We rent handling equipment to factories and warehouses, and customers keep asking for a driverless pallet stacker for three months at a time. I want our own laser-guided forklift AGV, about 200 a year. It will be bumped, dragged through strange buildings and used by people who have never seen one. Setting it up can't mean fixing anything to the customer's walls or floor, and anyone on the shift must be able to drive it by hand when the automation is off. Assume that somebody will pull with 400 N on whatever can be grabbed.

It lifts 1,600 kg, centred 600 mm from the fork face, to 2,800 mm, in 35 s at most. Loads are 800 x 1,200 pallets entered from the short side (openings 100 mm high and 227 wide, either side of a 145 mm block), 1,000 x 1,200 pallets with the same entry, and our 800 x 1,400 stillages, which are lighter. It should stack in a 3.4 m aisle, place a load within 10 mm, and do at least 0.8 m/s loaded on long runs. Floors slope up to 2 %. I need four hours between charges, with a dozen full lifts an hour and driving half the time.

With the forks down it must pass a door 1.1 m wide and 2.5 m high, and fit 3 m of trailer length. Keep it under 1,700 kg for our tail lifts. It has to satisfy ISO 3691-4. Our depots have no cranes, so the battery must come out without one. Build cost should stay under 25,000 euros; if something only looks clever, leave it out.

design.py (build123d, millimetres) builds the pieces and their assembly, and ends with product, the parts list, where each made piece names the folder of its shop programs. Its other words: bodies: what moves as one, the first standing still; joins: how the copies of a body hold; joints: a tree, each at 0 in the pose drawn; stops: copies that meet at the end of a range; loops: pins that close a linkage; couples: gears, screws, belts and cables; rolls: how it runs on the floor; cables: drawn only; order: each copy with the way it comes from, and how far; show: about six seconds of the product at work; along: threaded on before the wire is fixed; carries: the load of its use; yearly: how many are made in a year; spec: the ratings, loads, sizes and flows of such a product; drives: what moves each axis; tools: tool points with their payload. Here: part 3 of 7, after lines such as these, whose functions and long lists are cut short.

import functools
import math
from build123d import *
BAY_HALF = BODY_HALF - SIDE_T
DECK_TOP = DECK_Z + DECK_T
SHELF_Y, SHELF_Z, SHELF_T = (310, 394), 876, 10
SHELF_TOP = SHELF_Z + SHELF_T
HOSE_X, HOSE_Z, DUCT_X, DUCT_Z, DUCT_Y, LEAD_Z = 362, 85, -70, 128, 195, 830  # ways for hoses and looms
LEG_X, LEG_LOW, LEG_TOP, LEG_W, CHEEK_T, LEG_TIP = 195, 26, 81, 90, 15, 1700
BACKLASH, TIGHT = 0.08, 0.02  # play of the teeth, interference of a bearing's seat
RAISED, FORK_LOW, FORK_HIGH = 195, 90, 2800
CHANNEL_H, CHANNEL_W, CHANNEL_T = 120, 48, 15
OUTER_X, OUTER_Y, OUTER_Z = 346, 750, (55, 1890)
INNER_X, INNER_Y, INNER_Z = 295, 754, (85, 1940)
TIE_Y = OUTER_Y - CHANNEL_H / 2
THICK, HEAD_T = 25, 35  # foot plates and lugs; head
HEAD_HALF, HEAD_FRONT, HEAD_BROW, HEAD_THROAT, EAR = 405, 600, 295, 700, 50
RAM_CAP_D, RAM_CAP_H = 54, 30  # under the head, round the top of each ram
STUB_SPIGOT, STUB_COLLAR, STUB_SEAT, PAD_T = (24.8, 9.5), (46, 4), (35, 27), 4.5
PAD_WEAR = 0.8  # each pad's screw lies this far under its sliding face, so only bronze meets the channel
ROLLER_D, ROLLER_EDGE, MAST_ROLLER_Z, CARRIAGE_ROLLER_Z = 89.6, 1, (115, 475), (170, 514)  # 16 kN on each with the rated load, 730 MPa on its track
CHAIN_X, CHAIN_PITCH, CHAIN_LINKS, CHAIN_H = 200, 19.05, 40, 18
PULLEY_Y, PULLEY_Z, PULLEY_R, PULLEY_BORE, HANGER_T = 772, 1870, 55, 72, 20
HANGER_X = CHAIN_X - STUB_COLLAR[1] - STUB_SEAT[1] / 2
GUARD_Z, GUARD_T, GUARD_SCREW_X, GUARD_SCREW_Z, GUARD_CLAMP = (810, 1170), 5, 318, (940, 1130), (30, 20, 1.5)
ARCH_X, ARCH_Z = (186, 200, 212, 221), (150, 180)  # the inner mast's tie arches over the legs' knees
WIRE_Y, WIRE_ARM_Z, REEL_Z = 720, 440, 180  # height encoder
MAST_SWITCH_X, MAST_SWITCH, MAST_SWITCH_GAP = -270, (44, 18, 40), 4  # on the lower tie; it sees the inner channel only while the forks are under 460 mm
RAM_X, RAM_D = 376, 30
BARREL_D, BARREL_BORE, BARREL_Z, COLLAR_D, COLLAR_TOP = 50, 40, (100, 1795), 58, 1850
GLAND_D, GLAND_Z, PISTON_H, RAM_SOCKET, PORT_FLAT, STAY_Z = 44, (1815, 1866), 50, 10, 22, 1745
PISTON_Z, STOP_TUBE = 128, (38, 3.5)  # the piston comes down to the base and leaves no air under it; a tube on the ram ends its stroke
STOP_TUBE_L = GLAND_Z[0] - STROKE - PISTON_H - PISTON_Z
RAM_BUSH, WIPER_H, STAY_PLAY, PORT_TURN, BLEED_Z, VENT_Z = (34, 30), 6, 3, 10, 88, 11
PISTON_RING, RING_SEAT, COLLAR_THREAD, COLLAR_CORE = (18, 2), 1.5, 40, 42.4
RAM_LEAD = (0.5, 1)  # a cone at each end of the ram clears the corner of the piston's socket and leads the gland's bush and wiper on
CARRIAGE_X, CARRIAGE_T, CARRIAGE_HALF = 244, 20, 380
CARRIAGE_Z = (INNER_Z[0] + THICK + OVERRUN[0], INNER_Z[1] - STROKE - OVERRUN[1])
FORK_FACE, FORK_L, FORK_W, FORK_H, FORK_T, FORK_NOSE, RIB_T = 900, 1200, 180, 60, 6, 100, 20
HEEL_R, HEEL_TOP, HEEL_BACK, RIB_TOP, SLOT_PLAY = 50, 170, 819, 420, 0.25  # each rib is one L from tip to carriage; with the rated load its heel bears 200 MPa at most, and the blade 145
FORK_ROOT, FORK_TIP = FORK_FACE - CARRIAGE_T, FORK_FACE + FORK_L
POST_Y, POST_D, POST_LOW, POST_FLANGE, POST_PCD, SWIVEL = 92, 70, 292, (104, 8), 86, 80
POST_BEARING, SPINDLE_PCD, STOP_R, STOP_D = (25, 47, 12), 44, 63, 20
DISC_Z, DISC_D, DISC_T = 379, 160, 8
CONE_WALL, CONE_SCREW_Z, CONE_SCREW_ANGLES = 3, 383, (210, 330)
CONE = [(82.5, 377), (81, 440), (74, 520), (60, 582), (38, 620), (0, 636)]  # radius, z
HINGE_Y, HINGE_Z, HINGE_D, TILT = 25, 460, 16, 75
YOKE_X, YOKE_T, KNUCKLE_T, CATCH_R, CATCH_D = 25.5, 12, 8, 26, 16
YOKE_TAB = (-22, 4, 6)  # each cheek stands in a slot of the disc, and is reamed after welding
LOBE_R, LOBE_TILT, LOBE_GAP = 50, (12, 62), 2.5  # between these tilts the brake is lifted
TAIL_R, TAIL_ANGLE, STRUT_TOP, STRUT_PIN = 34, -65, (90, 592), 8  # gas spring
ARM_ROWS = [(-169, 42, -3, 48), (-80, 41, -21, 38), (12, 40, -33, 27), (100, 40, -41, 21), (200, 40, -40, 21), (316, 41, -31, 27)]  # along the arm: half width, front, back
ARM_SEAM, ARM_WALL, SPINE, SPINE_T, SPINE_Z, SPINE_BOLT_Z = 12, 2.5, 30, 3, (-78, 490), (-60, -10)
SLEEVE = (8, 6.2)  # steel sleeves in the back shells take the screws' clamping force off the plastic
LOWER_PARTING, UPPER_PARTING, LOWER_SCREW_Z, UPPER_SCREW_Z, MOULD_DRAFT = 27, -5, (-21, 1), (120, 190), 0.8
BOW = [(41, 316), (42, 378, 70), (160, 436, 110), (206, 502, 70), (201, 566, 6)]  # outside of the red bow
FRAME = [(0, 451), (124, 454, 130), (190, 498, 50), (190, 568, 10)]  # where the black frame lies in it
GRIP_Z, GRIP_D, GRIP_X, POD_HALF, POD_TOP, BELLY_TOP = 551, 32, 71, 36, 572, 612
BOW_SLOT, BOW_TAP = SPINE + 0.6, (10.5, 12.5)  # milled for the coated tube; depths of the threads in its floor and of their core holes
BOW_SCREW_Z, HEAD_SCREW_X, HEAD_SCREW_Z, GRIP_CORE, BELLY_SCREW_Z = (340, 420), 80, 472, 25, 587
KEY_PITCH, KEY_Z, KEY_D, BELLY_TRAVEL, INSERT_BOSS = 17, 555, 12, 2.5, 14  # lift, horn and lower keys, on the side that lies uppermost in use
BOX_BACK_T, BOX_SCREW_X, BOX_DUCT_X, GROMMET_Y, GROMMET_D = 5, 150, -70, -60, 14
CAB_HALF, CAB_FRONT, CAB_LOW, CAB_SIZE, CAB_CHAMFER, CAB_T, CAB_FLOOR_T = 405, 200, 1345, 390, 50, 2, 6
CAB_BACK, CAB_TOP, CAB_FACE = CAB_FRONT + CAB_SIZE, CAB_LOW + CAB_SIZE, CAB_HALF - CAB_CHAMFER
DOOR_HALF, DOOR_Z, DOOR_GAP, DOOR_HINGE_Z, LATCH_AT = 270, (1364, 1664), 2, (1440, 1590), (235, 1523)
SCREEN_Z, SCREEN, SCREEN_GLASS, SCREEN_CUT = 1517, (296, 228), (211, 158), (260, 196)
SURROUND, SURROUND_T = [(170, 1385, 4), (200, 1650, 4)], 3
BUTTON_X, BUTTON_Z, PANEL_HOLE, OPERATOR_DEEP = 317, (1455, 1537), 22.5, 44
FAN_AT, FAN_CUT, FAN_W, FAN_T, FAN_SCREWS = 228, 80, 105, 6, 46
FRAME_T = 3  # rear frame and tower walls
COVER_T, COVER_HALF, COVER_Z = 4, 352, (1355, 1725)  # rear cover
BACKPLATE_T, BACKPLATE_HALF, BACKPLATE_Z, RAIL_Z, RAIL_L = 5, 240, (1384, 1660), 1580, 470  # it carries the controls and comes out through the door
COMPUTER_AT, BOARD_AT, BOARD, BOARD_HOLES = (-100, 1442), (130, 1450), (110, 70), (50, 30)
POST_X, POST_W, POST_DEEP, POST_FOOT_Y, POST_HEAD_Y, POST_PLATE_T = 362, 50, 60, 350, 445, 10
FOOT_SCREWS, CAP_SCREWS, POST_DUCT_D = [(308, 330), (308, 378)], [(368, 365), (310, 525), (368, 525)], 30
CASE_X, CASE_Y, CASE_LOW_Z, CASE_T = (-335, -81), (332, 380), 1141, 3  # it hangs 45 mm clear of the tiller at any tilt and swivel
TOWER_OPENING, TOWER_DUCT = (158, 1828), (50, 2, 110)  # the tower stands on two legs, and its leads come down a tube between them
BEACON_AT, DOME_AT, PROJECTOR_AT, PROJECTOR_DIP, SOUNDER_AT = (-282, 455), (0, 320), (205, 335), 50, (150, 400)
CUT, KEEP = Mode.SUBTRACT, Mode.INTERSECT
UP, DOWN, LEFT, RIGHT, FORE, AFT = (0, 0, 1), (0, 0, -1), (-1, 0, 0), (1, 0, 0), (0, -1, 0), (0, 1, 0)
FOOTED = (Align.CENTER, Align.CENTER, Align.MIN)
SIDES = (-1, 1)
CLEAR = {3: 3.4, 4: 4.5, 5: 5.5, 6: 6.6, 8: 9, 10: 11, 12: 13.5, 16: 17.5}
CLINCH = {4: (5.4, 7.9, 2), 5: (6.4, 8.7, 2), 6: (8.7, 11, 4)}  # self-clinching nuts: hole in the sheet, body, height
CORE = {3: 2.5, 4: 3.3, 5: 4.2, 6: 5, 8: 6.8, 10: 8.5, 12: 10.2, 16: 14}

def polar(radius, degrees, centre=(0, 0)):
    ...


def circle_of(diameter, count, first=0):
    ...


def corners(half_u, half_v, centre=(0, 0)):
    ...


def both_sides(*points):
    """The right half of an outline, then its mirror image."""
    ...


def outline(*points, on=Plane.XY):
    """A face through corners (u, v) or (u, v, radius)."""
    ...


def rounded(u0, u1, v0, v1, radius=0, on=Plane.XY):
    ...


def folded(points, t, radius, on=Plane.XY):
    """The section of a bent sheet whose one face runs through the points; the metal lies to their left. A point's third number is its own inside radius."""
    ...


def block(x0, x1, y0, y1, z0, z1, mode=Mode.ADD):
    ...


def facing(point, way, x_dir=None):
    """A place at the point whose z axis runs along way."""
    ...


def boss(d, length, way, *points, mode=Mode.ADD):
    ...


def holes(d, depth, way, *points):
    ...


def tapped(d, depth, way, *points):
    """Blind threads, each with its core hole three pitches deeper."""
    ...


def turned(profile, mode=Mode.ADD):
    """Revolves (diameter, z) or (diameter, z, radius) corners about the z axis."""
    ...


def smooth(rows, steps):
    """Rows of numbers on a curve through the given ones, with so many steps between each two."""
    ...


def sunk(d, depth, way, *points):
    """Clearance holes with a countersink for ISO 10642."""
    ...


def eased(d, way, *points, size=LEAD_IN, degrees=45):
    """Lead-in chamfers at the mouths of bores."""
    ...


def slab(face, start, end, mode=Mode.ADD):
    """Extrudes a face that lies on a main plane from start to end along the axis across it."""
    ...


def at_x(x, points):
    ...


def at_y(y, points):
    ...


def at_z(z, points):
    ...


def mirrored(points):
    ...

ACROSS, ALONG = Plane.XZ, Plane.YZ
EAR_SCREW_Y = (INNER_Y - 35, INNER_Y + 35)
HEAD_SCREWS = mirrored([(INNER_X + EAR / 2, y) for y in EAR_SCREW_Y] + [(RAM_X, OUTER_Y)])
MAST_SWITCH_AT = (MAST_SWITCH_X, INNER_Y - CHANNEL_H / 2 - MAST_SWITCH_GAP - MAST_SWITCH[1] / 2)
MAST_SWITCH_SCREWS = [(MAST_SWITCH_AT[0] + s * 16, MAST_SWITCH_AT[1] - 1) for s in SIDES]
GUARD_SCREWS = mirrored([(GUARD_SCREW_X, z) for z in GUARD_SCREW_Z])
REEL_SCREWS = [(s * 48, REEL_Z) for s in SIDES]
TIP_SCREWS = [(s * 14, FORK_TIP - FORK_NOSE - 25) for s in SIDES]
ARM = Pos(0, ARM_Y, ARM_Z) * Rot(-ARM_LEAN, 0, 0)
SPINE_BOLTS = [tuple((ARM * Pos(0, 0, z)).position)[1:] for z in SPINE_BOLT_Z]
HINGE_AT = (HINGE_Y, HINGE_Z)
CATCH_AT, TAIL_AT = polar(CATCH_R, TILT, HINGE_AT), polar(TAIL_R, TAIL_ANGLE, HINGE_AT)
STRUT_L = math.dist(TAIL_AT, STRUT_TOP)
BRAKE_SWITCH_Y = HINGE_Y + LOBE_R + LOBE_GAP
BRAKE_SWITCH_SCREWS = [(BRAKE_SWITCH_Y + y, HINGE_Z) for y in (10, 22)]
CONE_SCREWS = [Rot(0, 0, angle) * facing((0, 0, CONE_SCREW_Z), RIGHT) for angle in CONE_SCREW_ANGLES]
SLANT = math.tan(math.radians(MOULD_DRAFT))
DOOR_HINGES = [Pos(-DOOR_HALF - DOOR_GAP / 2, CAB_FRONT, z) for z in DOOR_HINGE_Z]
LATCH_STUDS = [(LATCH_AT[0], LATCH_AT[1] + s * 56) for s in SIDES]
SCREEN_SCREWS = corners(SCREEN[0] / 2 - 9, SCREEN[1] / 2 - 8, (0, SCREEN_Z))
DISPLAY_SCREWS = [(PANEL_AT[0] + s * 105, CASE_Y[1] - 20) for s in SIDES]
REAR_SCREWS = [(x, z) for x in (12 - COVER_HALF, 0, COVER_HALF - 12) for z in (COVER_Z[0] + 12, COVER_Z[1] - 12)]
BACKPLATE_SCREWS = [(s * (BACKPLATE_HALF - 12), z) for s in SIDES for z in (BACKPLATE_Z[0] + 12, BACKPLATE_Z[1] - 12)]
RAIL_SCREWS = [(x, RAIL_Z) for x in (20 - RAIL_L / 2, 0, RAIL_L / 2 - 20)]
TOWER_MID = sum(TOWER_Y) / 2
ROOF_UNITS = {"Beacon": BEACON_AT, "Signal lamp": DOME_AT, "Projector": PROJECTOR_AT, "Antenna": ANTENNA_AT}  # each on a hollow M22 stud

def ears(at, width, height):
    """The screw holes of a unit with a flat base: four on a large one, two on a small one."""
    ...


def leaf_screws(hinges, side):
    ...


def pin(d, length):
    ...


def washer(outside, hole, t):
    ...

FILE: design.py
def make_inner_tie():
    end, low, (under, foot, over, toe) = INNER_X - CHANNEL_T, INNER_Z[0], ARCH_X
    half = [(over, ARCH_Z[1], 20), (toe, low + THICK), (end, low + THICK), (end, low), (foot, low, 5), (under, ARCH_Z[0], 6)]
    with BuildPart() as plate:
        slab(outline(*both_sides(*half), on=ACROSS), 0, THICK)
    return plate.part


def make_mast_ear():
    with BuildPart() as bar:
        block(-EAR / 2, EAR / 2, -CHANNEL_H / 2, CHANNEL_H / 2, -EAR, 0)
        tapped(12, 24, DOWN, *[(0, y - INNER_Y, 0) for y in EAR_SCREW_Y])
    return bar.part


def make_mast_head():
    rear = INNER_Y + CHANNEL_H / 2
    with BuildPart() as plate:
        slab(outline(*both_sides((HEAD_BROW, HEAD_FRONT, 60), (HEAD_HALF, HEAD_THROAT - 10, 40), (HEAD_HALF, rear, 35), (HANGER_X - HANGER_T - 12, rear, 12), (HANGER_X - HANGER_T - 12, HEAD_THROAT, 30))), 0, HEAD_T)
        sunk(12, HEAD_T, DOWN, *at_z(HEAD_T, HEAD_SCREWS))
    return plate.part


def make_ram_socket():
    bore = RAM_D + 0.4
    with BuildPart() as socket:
        turned([(bore, 0), (RAM_CAP_D, 0), (RAM_CAP_D, 7 - RAM_CAP_H), (RAM_CAP_D - 10, -RAM_CAP_H), (bore + 4, -RAM_CAP_H), (bore, 2 - RAM_CAP_H)])
    return socket.part


def make_pulley_hanger():
    top = INNER_Z[1] - PULLEY_Z
    with BuildPart() as plate:
        slab(outline((-38, -38, 36), (38, -38, 36), (40, top), (-40, top), on=ALONG), -HANGER_T / 2, HANGER_T / 2)
        holes(25, HANGER_T, RIGHT, (-HANGER_T / 2, 0, 0))
    return plate.part


STUB_END = STUB_COLLAR[1] + STUB_SEAT[1]


def make_stub_axle():
    (spigot, sink), (collar, lift), seat, end = STUB_SPIGOT, STUB_COLLAR, STUB_SEAT[0], STUB_END - 0.2
    with BuildPart() as stub:
        turned([(0, -sink), (spigot - 1, -sink), (spigot, 0.5 - sink), (spigot, 0), (collar, 0), (collar, lift), (seat, lift), (seat, end - 1), (seat - 2, end), (0, end)])
        tapped(6, 15, DOWN, (0, 0, end))
    return stub.part


def make_thrust_pad():
    with BuildPart() as pad:  # keeps the roller on, and bears sideways on the channel's web; rollers come in graded sizes and pads are shimmed to the welded mast
        turned([(0, 0), (44, 0), (44, PAD_T - 0.8), (42.4, PAD_T), (0, PAD_T)])
        sunk(6, PAD_T, DOWN, (0, 0, PAD_T - PAD_WEAR))
        eased(2.24 * 6, DOWN, (0, 0, PAD_T), size=PAD_WEAR)  # the countersink runs on from the head's rim to the face
    return pad.part


def make_pulley():
    tread, rim, width = 2 * PULLEY_R - CHAIN_H, 2 * PULLEY_R + 2, STUB_SEAT[1]
    with BuildPart() as pulley:
        turned([(PULLEY_BORE - 7, -3), (rim, -3), (rim, 2), (tread, 2), (tread, width - 2), (rim, width - 2), (rim, width + 3), (PULLEY_BORE + 1, width + 3), (PULLEY_BORE - TIGHT, width + 2.5), (PULLEY_BORE - TIGHT, 0), (PULLEY_BORE - 7, 0)])
    return pulley.part


ANCHOR_TOP = 85


def anchor_bolt():
    boss(16, THICK + 50, UP, (0, 0, -25))
    block(-11, 11, -CHAIN_H / 2, CHAIN_H / 2, THICK + 25, ANCHOR_TOP + CHAIN_H / 2)


def make_standing_chain():
    with BuildPart() as chain:  # 2 x 3 lacing; the length that runs over the pulley is among the cables
        anchor_bolt()
        link = rounded(-CHAIN_H / 2 + 1, CHAIN_H / 2 - 1, 1 - CHAIN_H / 2, CHAIN_PITCH + CHAIN_H / 2 - 1, CHAIN_H / 2 - 1, on=ALONG)
        extrude([link.moved(Pos(x - 1.6, 0, ANCHOR_TOP + k * CHAIN_PITCH)) for k in range(CHAIN_LINKS) for x in ((-8, 0, 8) if k % 2 else (-4, 4))], 3.2, dir=RIGHT)
        boss(8, 21, RIGHT, *[(-10.5, 0, ANCHOR_TOP + k * CHAIN_PITCH) for k in range(1, CHAIN_LINKS + 1)])
    return chain.part


def make_chain_anchor():
    with BuildPart() as anchor:
        anchor_bolt()
    return anchor.part


def make_mast_guard():
    with BuildPart() as pane:
        slab(rounded(6 - OUTER_X, OUTER_X - 6, *GUARD_Z, 10, on=ACROSS), -GUARD_T, 0)
        holes(CLEAR[6], GUARD_T, FORE, *at_y(0, GUARD_SCREWS))  # wide for M5: the pane grows with heat
    return pane.part


def make_guard_clamp():
    width, height, t = GUARD_CLAMP
    with BuildPart() as clamp:
        slab(rounded(-width / 2, width / 2, -height / 2, height / 2, 3), 0, t)
        holes(CLEAR[5], t, UP, (0, 0, 0))
    return clamp.part


def make_mast_switch():
    width, depth, height = MAST_SWITCH
    with BuildPart() as switch:
        slab(rounded(-width / 2, width / 2, -depth / 2, depth / 2, 2), 0, height)
        holes(CLEAR[5], height, UP, *[(x - MAST_SWITCH_AT[0], y - MAST_SWITCH_AT[1], 0) for x, y in MAST_SWITCH_SCREWS])
    return switch.part


PORT_D, PORT_CORE, PORT_PITCH = 16.66, 15.25, 1.337  # G3/8


def make_cylinder_base():
    top, port = BARREL_Z[0] - OUTER_Z[0], HOSE_Z - OUTER_Z[0]
    with BuildPart() as base:
        turned([(0, 0), (BARREL_D - 1, 0), (BARREL_D, 0.5), (BARREL_D, top), (BARREL_BORE - 0.3, top), (BARREL_BORE - 0.3, top + 7), (BARREL_BORE - 2, top + 8), (0, top + 8)])
        tapped(12, 18, UP, (0, 0, 0))
        block(-BARREL_D, BARREL_D, -BARREL_D, -PORT_FLAT, port - 14, port + 14, CUT)  # seat of the union
        holes(PORT_D, 10, AFT, (0, -PORT_FLAT, port))
        holes(PORT_CORE, 13, AFT, (0, -PORT_FLAT, port))
        holes(8, top + 6 - port, DOWN, (0, -7.5, top + 8))  # the oil rises here
        tapped(6, 8, FORE, (0, BARREL_D / 2, BLEED_Z - OUTER_Z[0]))  # the bleed screw shuts a way to it
        holes(3, BARREL_D / 2 + 6, FORE, (0, BARREL_D / 2, BLEED_Z - OUTER_Z[0]))
    return base.part


def make_bleed_screw():
    with BuildPart() as screw:
        turned([(0, -11), (3, -11), (4.6, -9.5), (4.6, -7), (6, -7), (6, 6), (4, 6), (5, 10), (3, 13), (0, 13)])
        slab(hexagon(8), 2, 6)
    return screw.part


def make_vent_filter():
    with BuildPart() as vent:
        turned([(0, -5), (5, -5), (5, 0), (7, 0), (7, 8, 2), (0, 8)])
        slab(hexagon(8), 0, 3)
    return vent.part


def make_cylinder_barrel():
    with BuildPart() as tube:
        boss(BARREL_D, BARREL_Z[1] - BARREL_Z[0], UP, (0, 0, 0))
        holes(BARREL_BORE, BARREL_Z[1] - BARREL_Z[0], UP, (0, 0, 0))
    return tube.part


def make_cylinder_collar():
    top = COLLAR_TOP - BARREL_Z[1]
    with BuildPart() as collar:
        turned([(BARREL_D + 0.2, -8), (COLLAR_D, -8), (COLLAR_D, top - 1), (COLLAR_D - 2, top), (GLAND_D, top), (GLAND_D, top - COLLAR_THREAD), (COLLAR_CORE, top - COLLAR_THREAD),
                (COLLAR_CORE, 8), (BARREL_BORE + 0.2, 0), (BARREL_D + 0.2, 0)])  # the cone leads the piston's seal in
        holes(5, COLLAR_D / 2, FORE, (0, COLLAR_D / 2, VENT_Z))  # the room above the piston breathes through a filter here
    return collar.part


def make_gland():
    low, top, bore = GLAND_Z[0] - COLLAR_TOP, GLAND_Z[1] - COLLAR_TOP, RAM_D + 1
    seat, step = RAM_BUSH[0] - TIGHT, top - WIPER_H
    with BuildPart() as gland:
        turned([(bore, low), (GLAND_D - 3, low), (GLAND_D, low + 1.5), (GLAND_D, -4), (GLAND_D - 3, -4), (GLAND_D - 3, 0), (COLLAR_D - 2, 0), (COLLAR_D - 2, top - 1), (COLLAR_D - 4, top),
                (RAM_D + 8, top), (RAM_D + 8, step), (seat + 1, step), (seat, step - 1), (seat, step - RAM_BUSH[1]), (bore, step - RAM_BUSH[1])])
        holes(4.5, 7, DOWN, *at_z(top, circle_of(46.5, 2)))  # for a pin spanner
    return gland.part


def make_ram_bush():
    d, length = RAM_BUSH
    with BuildPart() as bush:
        turned([(RAM_D + 0.1, 0), (d - 1, 0), (d, 1), (d, length), (RAM_D + 0.1, length)])
    return bush.part


def make_stop_tube():
    d, wall = STOP_TUBE
    return washer(d, d - 2 * wall, STOP_TUBE_L)  # it also keeps piston and bush 300 mm apart at full lift


def make_wiper():
    with BuildPart() as wiper:
        turned([(RAM_D + 2, 0), (RAM_D + 8, 0), (RAM_D + 8, 6), (RAM_D + 2, 9), (RAM_D, 9), (RAM_D, 6)])
    return wiper.part


SEAL_GROOVE = (BARREL_BORE - 10, 0, 8)


def make_piston():
    d, (root, low, high) = BARREL_BORE - 0.2, SEAL_GROOVE
    floor, seat = PISTON_H - RAM_SOCKET, PISTON_RING[0] + 2 * PISTON_RING[1]
    with BuildPart() as piston:
        turned([(CLEAR[12], low), (root - 1, low), (root, low + 0.5), (root, high), (d, high), (d, PISTON_H - 1), (d - 2, PISTON_H), (RAM_D + 0.05, PISTON_H), (RAM_D + 0.05, floor),
                (seat, floor), (seat, floor - RING_SEAT), (CLEAR[12], floor - RING_SEAT)])  # an O-ring under the ram shuts the screw's hole
    return piston.part


def make_seal_washer():
    return washer(BARREL_BORE - 3, CLEAR[12], 4)


def make_piston_seal():
    root, low, high = SEAL_GROOVE
    with BuildPart() as seal:
        turned([(root - 0.6, low + 0.5), (root + 3, low + 0.5), (root + 5, low + 3), (BARREL_BORE - 3, low + 0.5), (BARREL_BORE + 0.6, low + 0.5), (BARREL_BORE, high), (root, high)])
    return seal.part


RAM_LOW = PISTON_Z + PISTON_H - RAM_SOCKET


def make_ram():
    length, end, lead = INNER_Z[1] - RAM_LOW, RAM_D - 2 * RAM_LEAD[0], RAM_LEAD[1]
    with BuildPart() as rod:  # both ends are faced: the piston's O-ring seals on the lower one
        turned([(0, 0), (end, 0), (RAM_D, lead), (RAM_D, length - lead), (end, length), (0, length)])
        tapped(12, 24, UP, (0, 0, 0))
        tapped(12, 24, DOWN, (0, 0, length))
    return rod.part


def make_hose_union():
    with BuildPart() as union:
        turned([(0, -8), (PORT_D, -8), (PORT_D, 0), (16, 0), (16, 24), (0, 24)])
        extrude(outline(*circle_of(25.4, 6)), 8)
        holes(8, 33, UP, (0, 0, -9))
    return union.part


RIB_X, FORK_FLAT, FORK_UNDER, FORK_NECK = (FORK_W - RIB_T) / 2, FORK_W / 2 - RIB_T, FORK_LOW - FORK_H, FORK_TIP - FORK_NOSE


def make_carriage_plate():
    with BuildPart() as plate:
        slab(outline(*both_sides((CARRIAGE_HALF, FORK_UNDER + 10, 10), (CARRIAGE_HALF, CARRIAGE_Z[1], 40)), on=ACROSS), 0, CARRIAGE_T)
        slab(rounded(-90, 90, 190, 400, 30, on=ACROSS), 0, CARRIAGE_T, CUT)
        for x in (-LEG_X, LEG_X):
            block(x - FORK_FLAT, x + FORK_FLAT, 0, CARRIAGE_T, 0, FORK_LOW, CUT)
            for rib in (x - RIB_X, x + RIB_X):  # each heel stands in a slot, and is welded on both faces
                block(rib - RIB_T / 2 - SLOT_PLAY, rib + RIB_T / 2 + SLOT_PLAY, 0, CARRIAGE_T, 0, HEEL_TOP, CUT)
    return plate.part


def make_carriage_cheek():
    (low, high), front = CARRIAGE_Z, INNER_Y - 34
    with BuildPart() as plate:
        slab(outline((front, low, 10), (FORK_ROOT, low), (FORK_ROOT, high), (front, high, 10), (front, high - 95, 20), (front + 60, high - 140, 30), (front + 60, low + 140, 30), (front, low + 95, 20), on=ALONG), -CARRIAGE_T / 2, CARRIAGE_T / 2)
        holes(25, CARRIAGE_T, RIGHT, *[(-CARRIAGE_T / 2, INNER_Y, z) for z in CARRIAGE_ROLLER_Z])
    return plate.part


def make_fork():
    tongue = FORK_FLAT - 20
    with BuildPart() as fork:  # the deck between two ribs; its tongues run on into the heel, on both sides of the leg's knee
        slab(outline(*both_sides((tongue, FORK_ROOT - 2, 10), (tongue, HEEL_BACK + 6), (FORK_FLAT, HEEL_BACK + 6), (FORK_FLAT, FORK_NECK), (FORK_W / 2, FORK_NECK), (FORK_W / 2 - 43, FORK_TIP, 40))), FORK_LOW - FORK_T, FORK_LOW)
        sunk(4, FORK_T, DOWN, *at_z(FORK_LOW, TIP_SCREWS))
    return fork.part


def make_fork_rib():
    with BuildPart() as rib:  # it runs 10 mm clear of the leg
        slab(outline((HEEL_BACK, FORK_UNDER, 20), (FORK_NECK - 180, FORK_UNDER), (FORK_NECK, FORK_UNDER + 22, 10), (FORK_NECK, FORK_LOW), (FORK_FACE, FORK_LOW, HEEL_R), (FORK_FACE, HEEL_TOP), (FORK_ROOT, HEEL_TOP),
                     (FORK_ROOT, RIB_TOP), (FORK_ROOT - 25, RIB_TOP, 10), (HEEL_BACK, 200, 100), on=ALONG), -RIB_T / 2, RIB_T / 2)
    return rib.part


def make_tip_sensor():
    with BuildPart() as sensor:
        slab(rounded(-22, 22, -16, 16, 3), -22, 0)
        boss(14, 5, AFT, (0, 16, -11))
        tapped(4, 8, DOWN, *[(x, 0, 0) for x, y in TIP_SCREWS])
    return sensor.part


def make_wire_arm():
    with BuildPart() as arm:
        slab(outline(*both_sides((10, WIRE_Y - 10, 8), (20, FORK_ROOT))), 0, 8)
        holes(4.5, 8, UP, (0, WIRE_Y, 0))
    return arm.part


def make_height_encoder():
    with BuildPart() as reel:
        block(-56, 56, 0, 4, -20, 20)
        slab(rounded(-38, 38, -45, 45, 12, on=ACROSS), 0, 52)
        boss(10, 14, UP, (0, WIRE_Y - TIE_Y, 45))  # the wire leaves here
        holes(CLEAR[5], 4, AFT, *[(x, 0, 0) for x, z in REEL_SCREWS])
    return reel.part


# ---------------------------------------------------------------- tiller

POST_TOP = DECK_TOP + POST_FLANGE[1]


def make_tiller_post():
    seat, width = POST_BEARING[1] - TIGHT, POST_BEARING[2]
    with BuildPart() as post:
        turned([(seat + 1, POST_LOW), (POST_D - 2, POST_LOW), (POST_D, POST_LOW + 1), (POST_D, DECK_TOP), (POST_FLANGE[0], DECK_TOP), (POST_FLANGE[0], POST_TOP), (seat + 1, POST_TOP), (seat, POST_TOP - 0.5),
                (seat, POST_TOP - width), (seat - 6, POST_TOP - width), (seat - 6, POST_LOW + width), (seat, POST_LOW + width), (seat, POST_LOW + 0.5)])
        sunk(6, POST_FLANGE[1], DOWN, *at_z(POST_TOP, circle_of(POST_PCD, 4, 45)))
        tapped(4, 10, UP, *at_z(POST_LOW, circle_of(59, 2)))
    return post.part


def make_tiller_spindle():
    d, low = POST_BEARING[0] + TIGHT / 2, POST_LOW + 0.3
    with BuildPart() as spindle:
        turned([(0, low), (d - 1, low), (d, low + 0.5), (d, POST_TOP), (d + 5, POST_TOP), (d + 5, POST_TOP + 1), (60, POST_TOP + 1), (60, DISC_Z), (0, DISC_Z)])
        holes(6, DISC_Z - POST_TOP - 1, DOWN, *at_z(DISC_Z, circle_of(SPINDLE_PCD, 4, 45)))
        tapped(8, 19, UP, (0, 0, low))
    return spindle.part


def make_post_spacer():
    return washer(POST_BEARING[0] + 5, POST_BEARING[0] + 0.2, POST_TOP - POST_LOW - 2 * POST_BEARING[2])  # the end bolt clamps the inner rings against it, not across the balls


def make_angle_sensor():
    with BuildPart() as cup:
        turned([(0, -34), (48, -34, 3), (48, -4), (POST_D, -4), (POST_D, 0), (42, 0), (42, -12), (0, -12)])
        holes(CLEAR[4], 4, DOWN, *at_z(0, circle_of(59, 2)))
    return cup.part


def arc_slot(centre, radius, start, end, width, on=Plane.XY):
    with BuildSketch(on) as slot:
        SlotArc(Edge.make_three_point_arc(*(polar(radius, a, centre) for a in (start, (start + end) / 2, end))), width)
    return slot.sketch.face()

def make_swivel_disc():
    with BuildPart() as disc:
        boss(DISC_D, DISC_T, UP, (0, 0, 0))
        slab(arc_slot((0, 0), STOP_R, 90 - SWIVEL, 90 + SWIVEL, STOP_D + 0.4), 0, DISC_T, CUT)
        for s in SIDES:
            slab(rounded(*sorted((s * (YOKE_X - 0.1), s * (YOKE_X + YOKE_T + 0.1))), YOKE_TAB[0] - 0.1, YOKE_TAB[1] + 0.1), 0, DISC_T, CUT)
        sunk(6, DISC_T, DOWN, *at_z(DISC_T, circle_of(SPINDLE_PCD, 4, 45)))
        with Locations(*[Pos(0, 0, -DISC_Z) * place for place in CONE_SCREWS]):
            tapped(4, 10, DOWN, (0, 0, DISC_D / 2))
    return disc.part


def make_swivel_cheek():
    foot = DISC_Z + DISC_T
    with BuildPart() as cheek:
        slab(outline((POST_Y - 32, foot), (POST_Y + 14, foot), (POST_Y + 18, HINGE_Z), (STRUT_TOP[0] + 16, STRUT_TOP[1] + 14, 14), (STRUT_TOP[0] - 16, STRUT_TOP[1] + 14, 14), (POST_Y - 26, HINGE_Z + 44, 15),
                     (HINGE_Y - 10, HINGE_Z + 44, 14), (HINGE_Y - 22, HINGE_Z - 20, 16), (POST_Y - 32, HINGE_Z - 20, 8), on=ALONG), 0, YOKE_T)
        block(0, YOKE_T, POST_Y + YOKE_TAB[0], POST_Y + YOKE_TAB[1], foot - YOKE_TAB[2], foot)
        holes(HINGE_D, YOKE_T, RIGHT, (0, *HINGE_AT))
        holes(CATCH_D, YOKE_T, RIGHT, (0, *CATCH_AT))
        holes(STRUT_PIN, YOKE_T, RIGHT, (0, *STRUT_TOP))
        holes(CLEAR[3], YOKE_T, RIGHT, *at_x(0, BRAKE_SWITCH_SCREWS))
    return cheek.part


def make_knuckle():
    top = lambda y, z, r: (*tuple((ARM * Pos(0, y, z)).position)[1:], r)
    first, last = LOBE_TILT
    lobe = [polar(LOBE_R - 7, -last - 10, HINGE_AT), polar(LOBE_R, -last, HINGE_AT), (*polar(LOBE_R / math.cos(math.radians(last - first) / 2), -(first + last) / 2, HINGE_AT), LOBE_R),
            polar(LOBE_R, -first, HINGE_AT), polar(LOBE_R - 8, 8 - first, HINGE_AT)]  # the brake switch senses this cam
    with BuildPart() as plate:
        slab(outline((HINGE_Y - 20, HINGE_Z - 20, 16), (HINGE_Y - 2, HINGE_Z - 41, 12), *lobe, (HINGE_Y + 38, HINGE_Z + 30, 20), top(17, SPINE_Z[0] - 10, 20),
                     top(15, ARM_SEAM - 3, 6), top(-15, ARM_SEAM - 3, 6), top(-15, SPINE_Z[0], 30), on=ALONG), 0, KNUCKLE_T)
        slab(arc_slot(HINGE_AT, CATCH_R, 0, TILT, CATCH_D + 0.4, on=ALONG), 0, KNUCKLE_T, CUT)  # its ends stop the arm upright and down
        holes(HINGE_D + 2, KNUCKLE_T, RIGHT, (0, *HINGE_AT))
        holes(STRUT_PIN, KNUCKLE_T, RIGHT, (0, *TAIL_AT))
        holes(CLEAR[8], KNUCKLE_T, RIGHT, *at_x(0, SPINE_BOLTS))
    return plate.part


def make_hinge_bush():
    with BuildPart() as bush:
        turned([(HINGE_D + 0.1, -KNUCKLE_T), (HINGE_D + 2.04, -KNUCKLE_T), (HINGE_D + 2.04, 0), (24, 0), (24, 1.8), (HINGE_D + 0.1, 1.8)])
    return bush.part


def make_hinge_pin():
    return pin(HINGE_D + 0.04, 2 * (YOKE_X + YOKE_T))


def strut_eye(z, width):
    boss(16, width, RIGHT, (-width / 2, 0, z))
    holes(STRUT_PIN + 0.1, width, RIGHT, (-width / 2, 0, z))


def make_gas_spring_tube():
    with BuildPart() as tube:
        turned([(0, 0), (10, 0), (10, -10), (22, -10, 2), (22, -95, 2), (10.1, -95), (10.1, -14), (0, -14)])
        strut_eye(0, 2 * YOKE_X - 1.4)
    return tube.part


def make_gas_spring_rod():
    with BuildPart() as rod:
        boss(10, STRUT_L - 62, UP, (0, 0, -STRUT_L))
        strut_eye(-STRUT_L, SPINE - 0.6)
    return rod.part


def make_brake_switch():
    with BuildPart() as switch:
        block(0, 9, BRAKE_SWITCH_Y, BRAKE_SWITCH_Y + 30, HINGE_Z - 8, HINGE_Z + 8)
        holes(3, 9, RIGHT, *at_x(0, BRAKE_SWITCH_SCREWS))
    return switch.part


def cone_profile(wall):
    with BuildSketch(ACROSS) as profile:
        with BuildLine():
            points = [(r - wall * (r > 0), z - wall * max(1 - r / 70, 0)) for r, z in CONE]
            Spline(*points, tangents=[(-0.024, 1), (-1, 0)])
            Polyline(points[-1], (0, points[0][1]), points[0])
        make_face()
    return profile.sketch


def tiller_foot_moulding():
    low, top, ledge = CONE[0][1], CONE[-1][1], DISC_Z + DISC_T
    with BuildPart() as cone:
        revolve(cone_profile(0), Axis.Z)
        revolve(cone_profile(CONE_WALL), Axis.Z, mode=CUT)
        turned([(0, low), (DISC_D + 0.4, low), (DISC_D + 0.1, ledge), (0, ledge)], CUT)  # it sits over the swivel disc
        loft([rounded(-44 - more, 44 + more, -100, more - 38, on=Plane.XY.offset(z)) for z, more in ((low, SLANT * (top - low)), (top, 0))], mode=CUT)  # the arm lies in here
    return cone.part


CONE_LEAD = (0, CONE[0][0], 410)


def make_tiller_foot():
    with BuildPart() as cone:
        add(tiller_foot_moulding())
        with Locations(*CONE_SCREWS):
            holes(CLEAR[4], 6, DOWN, (0, 0, CONE[0][0]))
        holes(18, 8, FORE, CONE_LEAD)  # the tiller's lead
    return cone.part


def arm_row(z):
    return min(smooth(ARM_ROWS, 60), key=lambda row: abs(row[0] - z))[1:]


def arm_body(low, high, parting, side, wall=0.0):
    """The arm's outside before (side -1) or behind (side 1) a parting, or with a wall the room inside."""
    sections = []
    for k in range(7):
        z = low + (high - low) * k / 6
        half, front, rear = arm_row(z)
        face = (rear if side > 0 else front) - side * wall
        sections.append(outline(*both_sides((half - wall, parting), (half - wall - SLANT * abs(face - parting), face, 13 - wall)), on=Plane.XY.offset(z)))
    return Solid.make_loft([s.outer_wire() for s in sections])


def arm_outside(low, high, parting, side):
    far = parting + side * 70
    with BuildPart() as body:
        add(arm_body(low, high, parting, side))
        slab(outline((parting - side, low - SLANT), (far, low + 70 * SLANT), (far, high - 70 * SLANT), (parting - side, high + SLANT), on=ALONG), -60, 60, KEEP)  # draft on its ends
    return body.part


def screw_boss(side, x, z, seat, face, bore=SLEEVE[0] + 0.2):
    """A boss from its seat out to a shell's face: behind, a screw goes through it; in front, it takes a heat-set insert M6."""
    reach, outside = face - seat - ARM_WALL / 2, bore / 2 + 2.2 if side > 0 else INSERT_BOSS / 2
    with Locations(facing((x, side * seat, z), (0, side, 0))):
        Cone(outside, outside + SLANT * reach, reach, align=FOOTED)
        if side > 0:
            Cone(bore / 2, bore / 2 + SLANT * reach, reach + ARM_WALL, align=FOOTED, mode=CUT)
        else:
            holes(7, 10, UP, (0, 0, 0))
            Cone(3.4, 3.1, reach - ARM_WALL / 2, align=FOOTED, mode=CUT)


def arm_shell(low, high, parting, side, screws):
    with BuildPart() as shell:
        add(arm_outside(low, high, parting, side))
        add(arm_body(low, high, parting, side, ARM_WALL), mode=CUT)
        for z in screws:
            screw_boss(side, 0, z, SPINE / 2, abs(arm_row(z)[2 if side > 0 else 1]))
    return shell.part


LOWER_COVER, UPPER_COVER = (ARM_ROWS[0][0], ARM_SEAM), (ARM_SEAM, ARM_ROWS[-1][0])


def lower_arm_moulding():
    low = LOWER_COVER[0]
    with BuildPart() as cover:
        add(arm_shell(*LOWER_COVER, LOWER_PARTING, -1, LOWER_SCREW_Z))
        slab(rounded(-2, 20, low + 14, low + 60, 11, on=ACROSS), -30, 15, CUT)  # oval slot in its foot
    return cover.part


def make_lower_arm_cover():
    with BuildPart() as cover:
        add(lower_arm_moulding())
        holes(18, 100, RIGHT, *[(-50, 0, z) for z in SPINE_BOLT_Z])  # for the driver and the socket
    return cover.part


def make_upper_arm_cover():
    return arm_shell(*UPPER_COVER, UPPER_PARTING, -1, UPPER_SCREW_Z)


def make_arm_back():
    return arm_shell(*UPPER_COVER, UPPER_PARTING, 1, UPPER_SCREW_Z)


def make_spine():
    inside = SPINE / 2 - SPINE_T
    with BuildPart() as tube:
        slab(rounded(-SPINE / 2, SPINE / 2, -SPINE / 2, SPINE / 2, 4), *SPINE_Z)
        slab(rounded(-inside, inside, -inside, inside, 1), *SPINE_Z, CUT)
        holes(CLEAR[8], SPINE, RIGHT, *[(-SPINE / 2, 0, z) for z in SPINE_BOLT_Z])
        holes(CLEAR[6], SPINE, FORE, *[(0, SPINE / 2, z) for z in LOWER_SCREW_Z + UPPER_SCREW_Z + BOW_SCREW_Z + (HEAD_SCREW_Z,)])
        holes(BUTTON[6] + 1, SPINE_T, FORE, *[(0, SPINE / 2, z) for z in BOW_SCREW_Z])  # these screws pass the back wall, and clamp the front one
    return tube.part


def drafted(face, *depths, degrees):
    """Bodies from the parting y = 0 to these depths, narrowing away from it."""
    return [extrude(face if face.normal_at().Y * y > 0 else -face, abs(y), taper=degrees, mode=Mode.PRIVATE) for y in depths]


def bow_casting(stock=0.0):
    """The bow without its threads; stock lies on the walls and the floor of the slot."""
    low, _, front, back = ARM_ROWS[-1]
    top = BOW[-1][1]
    with BuildPart() as bow:
        for half, side in zip(drafted(outline(*both_sides((BOW[0][0], low - 20), *BOW[1:-1], (BOW[-1][0] - 6, top + 40)), on=ACROSS), front, back, degrees=1.5), (0, -1)):
            add(half.fillet(13, half.edges().group_by(Axis.Y)[side].filter_by(lambda e: low - 10 < e.center().Z < top + 30)))
        add(drafted(outline(*both_sides(*FRAME[1:-1], (FRAME[-1][0], top + 60)), on=ACROSS), front - 1, back + 1, degrees=-1.5), mode=CUT)  # cradle of the head
        slab(outline((0, low), (back + 1, low + 0.6), (back + 1, FRAME[0][1]), (16, top - 0.5), (0, top), (-18, top - 0.5), (front - 1, FRAME[0][1]), (front - 1, low + 0.7), on=ALONG), -300, 300, KEEP)  # the horns taper
        core = outline((GRIP_X + 9, 0), (GRIP_X + 11, GRIP_CORE / 2, 6), (FRAME[-1][0] + 4, GRIP_CORE / 2), (FRAME[-1][0] + 5, 0), on=ACROSS).moved(Pos(0, 0, GRIP_Z))
        revolve([core, core.mirror(ALONG)], Axis((0, 0, GRIP_Z), RIGHT))  # these carry the hands' pull inside the grips
        block(stock - BOW_SLOT / 2, BOW_SLOT / 2 - stock, stock - SPINE / 2, 50, 0, GRIP_Z, CUT)  # the spine lies in this slot
    return bow.part


def make_bow():
    with BuildPart() as bow:
        add(bow_casting())
        for d, depth in zip((6, CORE[6]), BOW_TAP):
            holes(d, depth, FORE, *[(0, -SPINE / 2, z) for z in BOW_SCREW_Z])
    return bow.part


THROTTLE = (27, 17, GRIP_Z - 28)  # half width, half depth and underside of the switch unit


HEAD_LOW, HEAD_DEEP, POD_DEEP = FRAME[1][1] + 1, 19, 27
THROTTLE_SCREW_Z = THROTTLE[2] + 10
TILLER_KEYS = [(k * KEY_PITCH, KEY_Z) for k in (-1, 0, 1)]


def head_body(side, wall=0.0):
    """The front (side -1) or back half of the black frame with its grips and pod, or with a wall the room inside."""
    top, outer = FRAME[-1][1], FRAME[-1][0] - 1
    frame = outline(*both_sides(*[(x - 1, z + 1, r) for x, z, r in FRAME[1:-1]], (outer, top, 10), (outer - 23, top, 10), (outer - 24, FRAME[2][1] + 12, 28), (FRAME[1][0] - 8, FRAME[1][1] + 28, 100),
                                (POD_HALF - 2, FRAME[1][1] + 28, 26), (POD_HALF - 2, GRIP_Z - 30, 9)), on=ACROSS)
    pod = rounded(-POD_HALF, POD_HALF, HEAD_LOW + 0.5, POD_TOP, 9, on=ACROSS)
    grip = outline((GRIP_X + wall, 0), (GRIP_X + 3 + wall, GRIP_D / 2 - wall, 4 - wall), (outer - 10, GRIP_D / 2 - wall), (outer - 10, 0), on=ACROSS).moved(Pos(0, 0, GRIP_Z))
    with BuildPart() as body:
        revolve(grip, Axis((0, 0, GRIP_Z), (-side, 0, 0)), 180)
        mirror(about=ALONG)
        for face, deep in ((frame, HEAD_DEEP), (pod, POD_DEEP)):
            half = drafted(offset(face, -wall, mode=Mode.PRIVATE).face() if wall else face, side * (deep - wall), degrees=MOULD_DRAFT)[0]
            add(half.fillet(7 - wall, half.edges().group_by(Axis.Y)[0 if side < 0 else -1]))
    return body.part


def head_shell(side):
    with BuildPart() as shell:
        add(head_body(side))
        add(head_body(side, ARM_WALL), mode=CUT)
        slab(outline(*both_sides((SPINE / 2 + 0.5, -side), (SPINE / 2 + 0.2, side * (SPINE / 2 + 0.2)))), HEAD_LOW - 1, HEAD_LOW + 8, CUT)  # round the spine
        holes(9, 2 * POD_HALF + 2, RIGHT, (-POD_HALF - 1, 0, GRIP_Z))  # throttle shaft
        for s in SIDES:
            holes(GRIP_CORE + 1.6, 24, (-s, 0, 0), (s * FRAME[-1][0], 0, GRIP_Z))  # round the bow's cores
        holes(13, 8, DOWN, (0, 0, POD_TOP + 1))  # plunger of the belly switch
        screw_boss(side, 0, HEAD_SCREW_Z, SPINE / 2, POD_DEEP)
        for s in SIDES:
            screw_boss(side, s * HEAD_SCREW_X, HEAD_SCREW_Z - 3, 0, HEAD_DEEP)
        if side > 0:
            screw_boss(side, 0, THROTTLE_SCREW_Z, THROTTLE[1], POD_DEEP, CLEAR[4])
            holes(KEY_D + 1, ARM_WALL + 1, FORE, *at_y(POD_DEEP, TILLER_KEYS))
    return shell.part


def make_tiller_head():
    return head_shell(-1)


def make_head_back():
    return head_shell(1)


def make_throttle_unit():
    with BuildPart() as unit:
        block(-THROTTLE[0], THROTTLE[0], -THROTTLE[1], THROTTLE[1], THROTTLE[2], POD_TOP - 4)
        boss(KEY_D, POD_DEEP + 3 - THROTTLE[1], AFT, *at_y(THROTTLE[1], TILLER_KEYS))  # keys, each under a rubber cap
        holes(12.1, 8, DOWN, (0, 0, POD_TOP - 4))
        holes(8.1, 60, RIGHT, (-30, 0, GRIP_Z))
        holes(16.2, 20.2, RIGHT, (-10.1, 0, GRIP_Z))
        tapped(4, 8, FORE, (0, THROTTLE[1], THROTTLE_SCREW_Z))
    return unit.part


def make_belly_plunger():
    with BuildPart() as plunger:
        boss(12, 33, UP, (0, 0, POD_TOP - 9))
        holes(4, 12, FORE, (0, 6, BELLY_SCREW_Z))
    return plunger.part


THROTTLE_END, BUTTERFLY_X, BUTTERFLY_END, BELLY_Y = GRIP_X - 6, POD_HALF + 1.5, GRIP_X - 1.5, (-29, 25)


def make_throttle_shaft():
    with BuildPart() as shaft:
        Cylinder(4, 2 * THROTTLE_END)
        Cylinder(8, 20)
        for s in SIDES:
            block(3, 4, -4, 4, s * BUTTERFLY_X, s * GRIP_X, CUT)  # flats for the butterflies
            tapped(3, 8, (0, 0, -s), (0, 0, s * THROTTLE_END))
    return shaft.part


def make_butterfly():
    wide, deep = BUTTERFLY_END - BUTTERFLY_X, THROTTLE_END - BUTTERFLY_X
    with BuildPart() as wing:
        for wall, mode in ((0, Mode.ADD), (2.5, CUT)):
            loft([rounded(wall - u, u - wall, wall - v, v - wall, u - 1 - wall, on=Plane.XY.offset(k * (wide - wall) / 3)) for k, (u, v) in enumerate(((22, 33), (24, 33), (22, 28), (18, 20)))], mode=mode)
        boss(14, wide - 1, UP, (0, 0, 0))
        holes(8.2, deep, UP, (0, 0, 0))
        block(3.1, 4.5, -4, 4, 0, deep + 1)
        sunk(3, wide - deep, DOWN, (0, 0, wide))
    return wing.part


def make_belly_button():
    low = POD_TOP + 3
    with BuildPart() as cap:
        slab(rounded(1 - POD_HALF, POD_HALF - 1, *BELLY_Y, 11), low, BELLY_TOP)
        fillet(cap.edges().group_by(Axis.Z)[-1], 9)
        slab(rounded(3.5 - POD_HALF, POD_HALF - 3.5, BELLY_Y[0] + ARM_WALL, BELLY_Y[1] - ARM_WALL, 9), low, BELLY_TOP - 5, CUT)
        boss(18, BELLY_TOP - low - 2, UP, (0, 0, low))
        boss(12, BELLY_Y[1] - 1, AFT, (0, 0, BELLY_SCREW_Z))
        holes(12.2, 21, UP, (0, 0, low))
        sunk(4, BELLY_Y[1], FORE, (0, BELLY_Y[1], BELLY_SCREW_Z))
    return cap.part


# ---------------------------------------------------------------- cabinet and what stands on it

POST_FOOT_Z, POST_HEAD_Z = SHELF_TOP + POST_PLATE_T, CAB_LOW - POST_PLATE_T
POST_LEAN = math.degrees(math.atan2(POST_HEAD_Y - POST_FOOT_Y, POST_HEAD_Z - POST_FOOT_Z))
POST_L = math.hypot(POST_HEAD_Y - POST_FOOT_Y, POST_HEAD_Z - POST_FOOT_Z)


def make_cabinet_post():
    rise = POST_DEEP * math.tan(math.radians(POST_LEAN))
    with BuildPart() as tube:
        slab(rounded(-POST_W / 2, POST_W / 2, -POST_DEEP / 2, POST_DEEP / 2, 6), -20, POST_L + 20)
        slab(rounded(3 - POST_W / 2, POST_W / 2 - 3, 3 - POST_DEEP / 2, POST_DEEP / 2 - 3, 3), -20, POST_L + 20, CUT)
        slab(outline((-POST_DEEP, -rise), (POST_DEEP, rise), (POST_DEEP, POST_L + rise), (-POST_DEEP, POST_L - rise), on=ALONG), -POST_W, POST_W, KEEP)
    return tube.part


def make_post_foot():
    with BuildPart() as plate:
        slab(rounded(FOOT_SCREWS[0][0] - 24, BAY_HALF + 2, SHELF_Y[0] + 1, SHELF_Y[1], 6), -POST_PLATE_T / 2, POST_PLATE_T / 2)
        holes(CLEAR[10], POST_PLATE_T, UP, *at_z(-POST_PLATE_T / 2, FOOT_SCREWS))
        holes(POST_DUCT_D, POST_PLATE_T, UP, (POST_X, POST_FOOT_Y - 5, -POST_PLATE_T / 2))
    return plate.part


def make_post_cap():
    inner, outer, front, back, neck = CAP_SCREWS[1][0] - 20, BAY_HALF + 6, CAP_SCREWS[0][1] - 22, CAP_SCREWS[1][1] + 22, 7 - CASE_X[0]
    with BuildPart() as plate:  # its front is narrow, beside the display's case
        slab(outline((neck, front, 8), (outer, front, 8), (outer, back, 8), (inner, back, 8), (inner, CASE_Y[1] + 40, 8), (neck, CASE_Y[1] + 4, 8)), -POST_PLATE_T / 2, POST_PLATE_T / 2)
        holes(CLEAR[6], POST_PLATE_T, UP, *at_z(-POST_PLATE_T / 2, CAP_SCREWS))
        holes(POST_DUCT_D, POST_PLATE_T, UP, (POST_X, POST_HEAD_Y, -POST_PLATE_T / 2))
    return plate.part


def make_post_gusset():
    along = lambda z: POST_FOOT_Y + (z - POST_FOOT_Z) * math.tan(math.radians(POST_LEAN))
    low, knee = POST_HEAD_Z - 260, POST_HEAD_Z - 80
    with BuildPart() as plate:
        slab(outline((along(low) - 22, low, 5), (along(low) + 22, low, 5), (along(knee) + 30, knee, 160), (POST_HEAD_Y + 95, POST_HEAD_Z - 14), (POST_HEAD_Y + 95, POST_HEAD_Z), (POST_HEAD_Y - 95, POST_HEAD_Z),
                     (POST_HEAD_Y - 95, POST_HEAD_Z - 14), (along(knee) - 30, knee + 20, 90), on=ALONG), -1.5, 1.5)
    return plate.part


MITRE = CAB_T * math.tan(math.radians(22.5)) + 0.02  # sheets that meet at a chamfer touch at their inner edges


def make_cabinet_front():
    with BuildPart() as panel:
        slab(folded([(CAB_BACK, CAB_TOP), (CAB_FRONT + CAB_CHAMFER, CAB_TOP), (CAB_FRONT, CAB_TOP - CAB_CHAMFER), (CAB_FRONT, CAB_LOW)], CAB_T, 16, on=ALONG), MITRE - CAB_FACE, CAB_FACE - MITRE)
        slab(rounded(-DOOR_HALF - DOOR_GAP, DOOR_HALF + DOOR_GAP, DOOR_Z[0] - DOOR_GAP, DOOR_Z[1] + DOOR_GAP, 2, on=ACROSS), CAB_FRONT, CAB_FRONT + CAB_T, CUT)
        holes(PANEL_HOLE, CAB_T, AFT, *at_y(CAB_FRONT, mirrored([(BUTTON_X, z) for z in BUTTON_Z])))
        holes(CLINCH[4][0], CAB_T, AFT, *leaf_screws(DOOR_HINGES, -1))
        holes(PANEL_HOLE, CAB_T, DOWN, *at_z(CAB_TOP, ROOF_UNITS.values()))
        holes(TOWER_DUCT[0] - 10, CAB_T, DOWN, (0, TOWER_MID, CAB_TOP))
    return panel.part


def make_cabinet_side():
    cut_back, start = MITRE / math.sqrt(2), CAB_CHAMFER + 2 * CAB_T * math.tan(math.radians(22.5))
    with BuildPart() as panel:
        slab(folded([(CAB_FACE + cut_back, cut_back), (CAB_HALF, CAB_CHAMFER), (CAB_HALF, CAB_SIZE)], CAB_T, CAB_T), -CAB_SIZE, -start)
        slab(folded([(CAB_HALF, -CAB_SIZE), (CAB_HALF, -CAB_CHAMFER), (CAB_FACE + cut_back, -cut_back)], CAB_T, CAB_T, on=ACROSS), start, CAB_SIZE)
        slab(rounded(FAN_AT - FAN_CUT / 2, FAN_AT + FAN_CUT / 2, -FAN_AT - FAN_CUT / 2, FAN_CUT / 2 - FAN_AT, 3, on=ALONG), CAB_HALF - CAB_T, CAB_HALF, CUT)
        holes(CLINCH[4][0], CAB_T, LEFT, *at_x(CAB_HALF, corners(FAN_SCREWS, FAN_SCREWS, (FAN_AT, -FAN_AT))))
    return panel.part


def make_cabinet_corner():
    with BuildPart() as facet:
        slab(outline(*[(*p, 1.5) for p in circle_of(2 * CAB_CHAMFER * math.sqrt(2 / 3) + 1.1, 3, 90)]), -CAB_T, 0)
    return facet.part


def inside_chamfer(size):
    return size + CAB_T * math.tan(math.radians(22.5)) + 0.05


def make_cabinet_floor():
    side, front = CAB_HALF - CAB_T, CAB_FRONT + CAB_T
    with BuildPart() as plate:
        slab(outline(*both_sides((CAB_HALF - inside_chamfer(CAB_CHAMFER), front), (side, CAB_FRONT + inside_chamfer(CAB_CHAMFER), 3), (side, CAB_BACK))), 0, CAB_FLOOR_T)
        holes(6, CAB_FLOOR_T, UP, *at_z(0, mirrored(CAP_SCREWS)))
        holes(POST_DUCT_D, CAB_FLOOR_T, UP, *at_z(0, mirrored([(POST_X, POST_HEAD_Y)])))
        holes(5, CAB_FLOOR_T, UP, *at_z(0, DISPLAY_SCREWS))
        holes(PANEL_HOLE, CAB_FLOOR_T, UP, (*SOUNDER_AT, 0))
        holes(GROMMET_D, CAB_FLOOR_T, UP, (0, SOUNDER_AT[1], 0))
    return plate.part


def make_rear_frame():
    side, top = CAB_HALF - CAB_T, CAB_TOP - CAB_T
    with BuildPart() as frame:
        slab(outline(*both_sides((side, CAB_LOW + CAB_FLOOR_T), (side, CAB_TOP - inside_chamfer(CAB_CHAMFER), 3), (CAB_HALF - inside_chamfer(CAB_CHAMFER), top)), on=ACROSS), -FRAME_T, 0)
        slab(rounded(26 - COVER_HALF, COVER_HALF - 26, COVER_Z[0] + 26, COVER_Z[1] - 26, 10, on=ACROSS), -FRAME_T, 0, CUT)
        holes(CLINCH[5][0], FRAME_T, FORE, *at_y(0, REAR_SCREWS))
    return frame.part


COMPUTER = (220, 104, 66)
BOARD_POSTS = corners(*BOARD_HOLES, BOARD_AT)


def make_rear_cover():
    with BuildPart() as cover:
        slab(rounded(-COVER_HALF, COVER_HALF, *COVER_Z, 10, on=ACROSS), 0, COVER_T)
        holes(CLEAR[5], COVER_T, AFT, *at_y(0, REAR_SCREWS))
        holes(5, COVER_T, AFT, *at_y(0, BACKPLATE_SCREWS))
    return cover.part


def make_backplate():
    with BuildPart() as plate:
        slab(rounded(-BACKPLATE_HALF, BACKPLATE_HALF, *BACKPLATE_Z, 8, on=ACROSS), 0, BACKPLATE_T)
        holes(CLEAR[5], BACKPLATE_T, AFT, *at_y(0, BACKPLATE_SCREWS))
        holes(4, BACKPLATE_T, AFT, *at_y(0, RAIL_SCREWS + ears(COMPUTER_AT, *COMPUTER[:2])))
        holes(4.2, BACKPLATE_T, AFT, *at_y(0, BOARD_POSTS))
    return plate.part


def make_din_rail():
    with BuildPart() as rail:
        slab(outline((0, -13.5), (0, 13.5), (-6.5, 13.5), (-6.5, 17.5), (-7.5, 17.5), (-7.5, 12.5), (-1, 12.5), (-1, -12.5), (-7.5, -12.5), (-7.5, -17.5), (-6.5, -17.5), (-6.5, -13.5), on=ALONG), -RAIL_L / 2, RAIL_L / 2)
        holes(CLEAR[4], 1, FORE, *[(x, 0, 0) for x, z in RAIL_SCREWS])
    return rail.part


def rail_unit(width, height, depth):
    """A case that clips on a 35 mm rail (EN 60715), with a step for its terminals above and below."""
    with BuildPart() as unit:
        slab(outline((-4, -height / 2), (-4, -17), (-6.4, -17), (-6.4, -17.55), (-7.5, -17.55), (-7.5, 17.55), (-6.4, 17.55), (-6.4, 17), (-4, 17), (-4, height / 2), (18 - depth, height / 2), (18 - depth, height / 2 - 12),
                     (-depth, height / 2 - 12, 2), (-depth, 12 - height / 2, 2), (18 - depth, 12 - height / 2), (18 - depth, -height / 2), on=ALONG), -width / 2, width / 2)
    return unit.part


def make_signal_board():
    with BuildPart() as board:
        slab(rounded(-BOARD[0] / 2, BOARD[0] / 2, -BOARD[1] / 2, BOARD[1] / 2, 2), 0, 1.6)
        holes(3.2, 1.6, UP, *at_z(0, corners(*BOARD_HOLES)))
    return board.part


def make_standoff():
    return washer(4.2, 3, 10)


def make_door():
    with BuildPart() as door:
        slab(folded([(CAB_FRONT + 16, DOOR_Z[1]), (CAB_FRONT, DOOR_Z[1]), (CAB_FRONT, DOOR_Z[0]), (CAB_FRONT + 16, DOOR_Z[0])], CAB_T, CAB_T, on=ALONG), -DOOR_HALF, DOOR_HALF)
        screen_cut(CAB_FRONT, CAB_T)
        slab(rounded(LATCH_AT[0] - 15.3, LATCH_AT[0] + 15.3, LATCH_AT[1] - 46.3, LATCH_AT[1] + 46.3, 15.3, on=ACROSS), CAB_FRONT, CAB_FRONT + CAB_T, CUT)
        holes(CLINCH[4][0], CAB_T, AFT, *leaf_screws(DOOR_HINGES, 1))
        holes(3, CAB_T, AFT, *at_y(CAB_FRONT, LATCH_STUDS))
    return door.part


def screen_cut(y, t):
    slab(rounded(-SCREEN_CUT[0] / 2, SCREEN_CUT[0] / 2, SCREEN_Z - SCREEN_CUT[1] / 2, SCREEN_Z + SCREEN_CUT[1] / 2, 2, on=ACROSS), y, y + t, CUT)
    holes(CLEAR[4], t, AFT, *at_y(y, SCREEN_SCREWS))


def make_screen_surround():
    with BuildPart() as plate:
        slab(outline(*both_sides(*SURROUND), on=ACROSS), -SURROUND_T, 0)
        screen_cut(-SURROUND_T, SURROUND_T)
    return plate.part
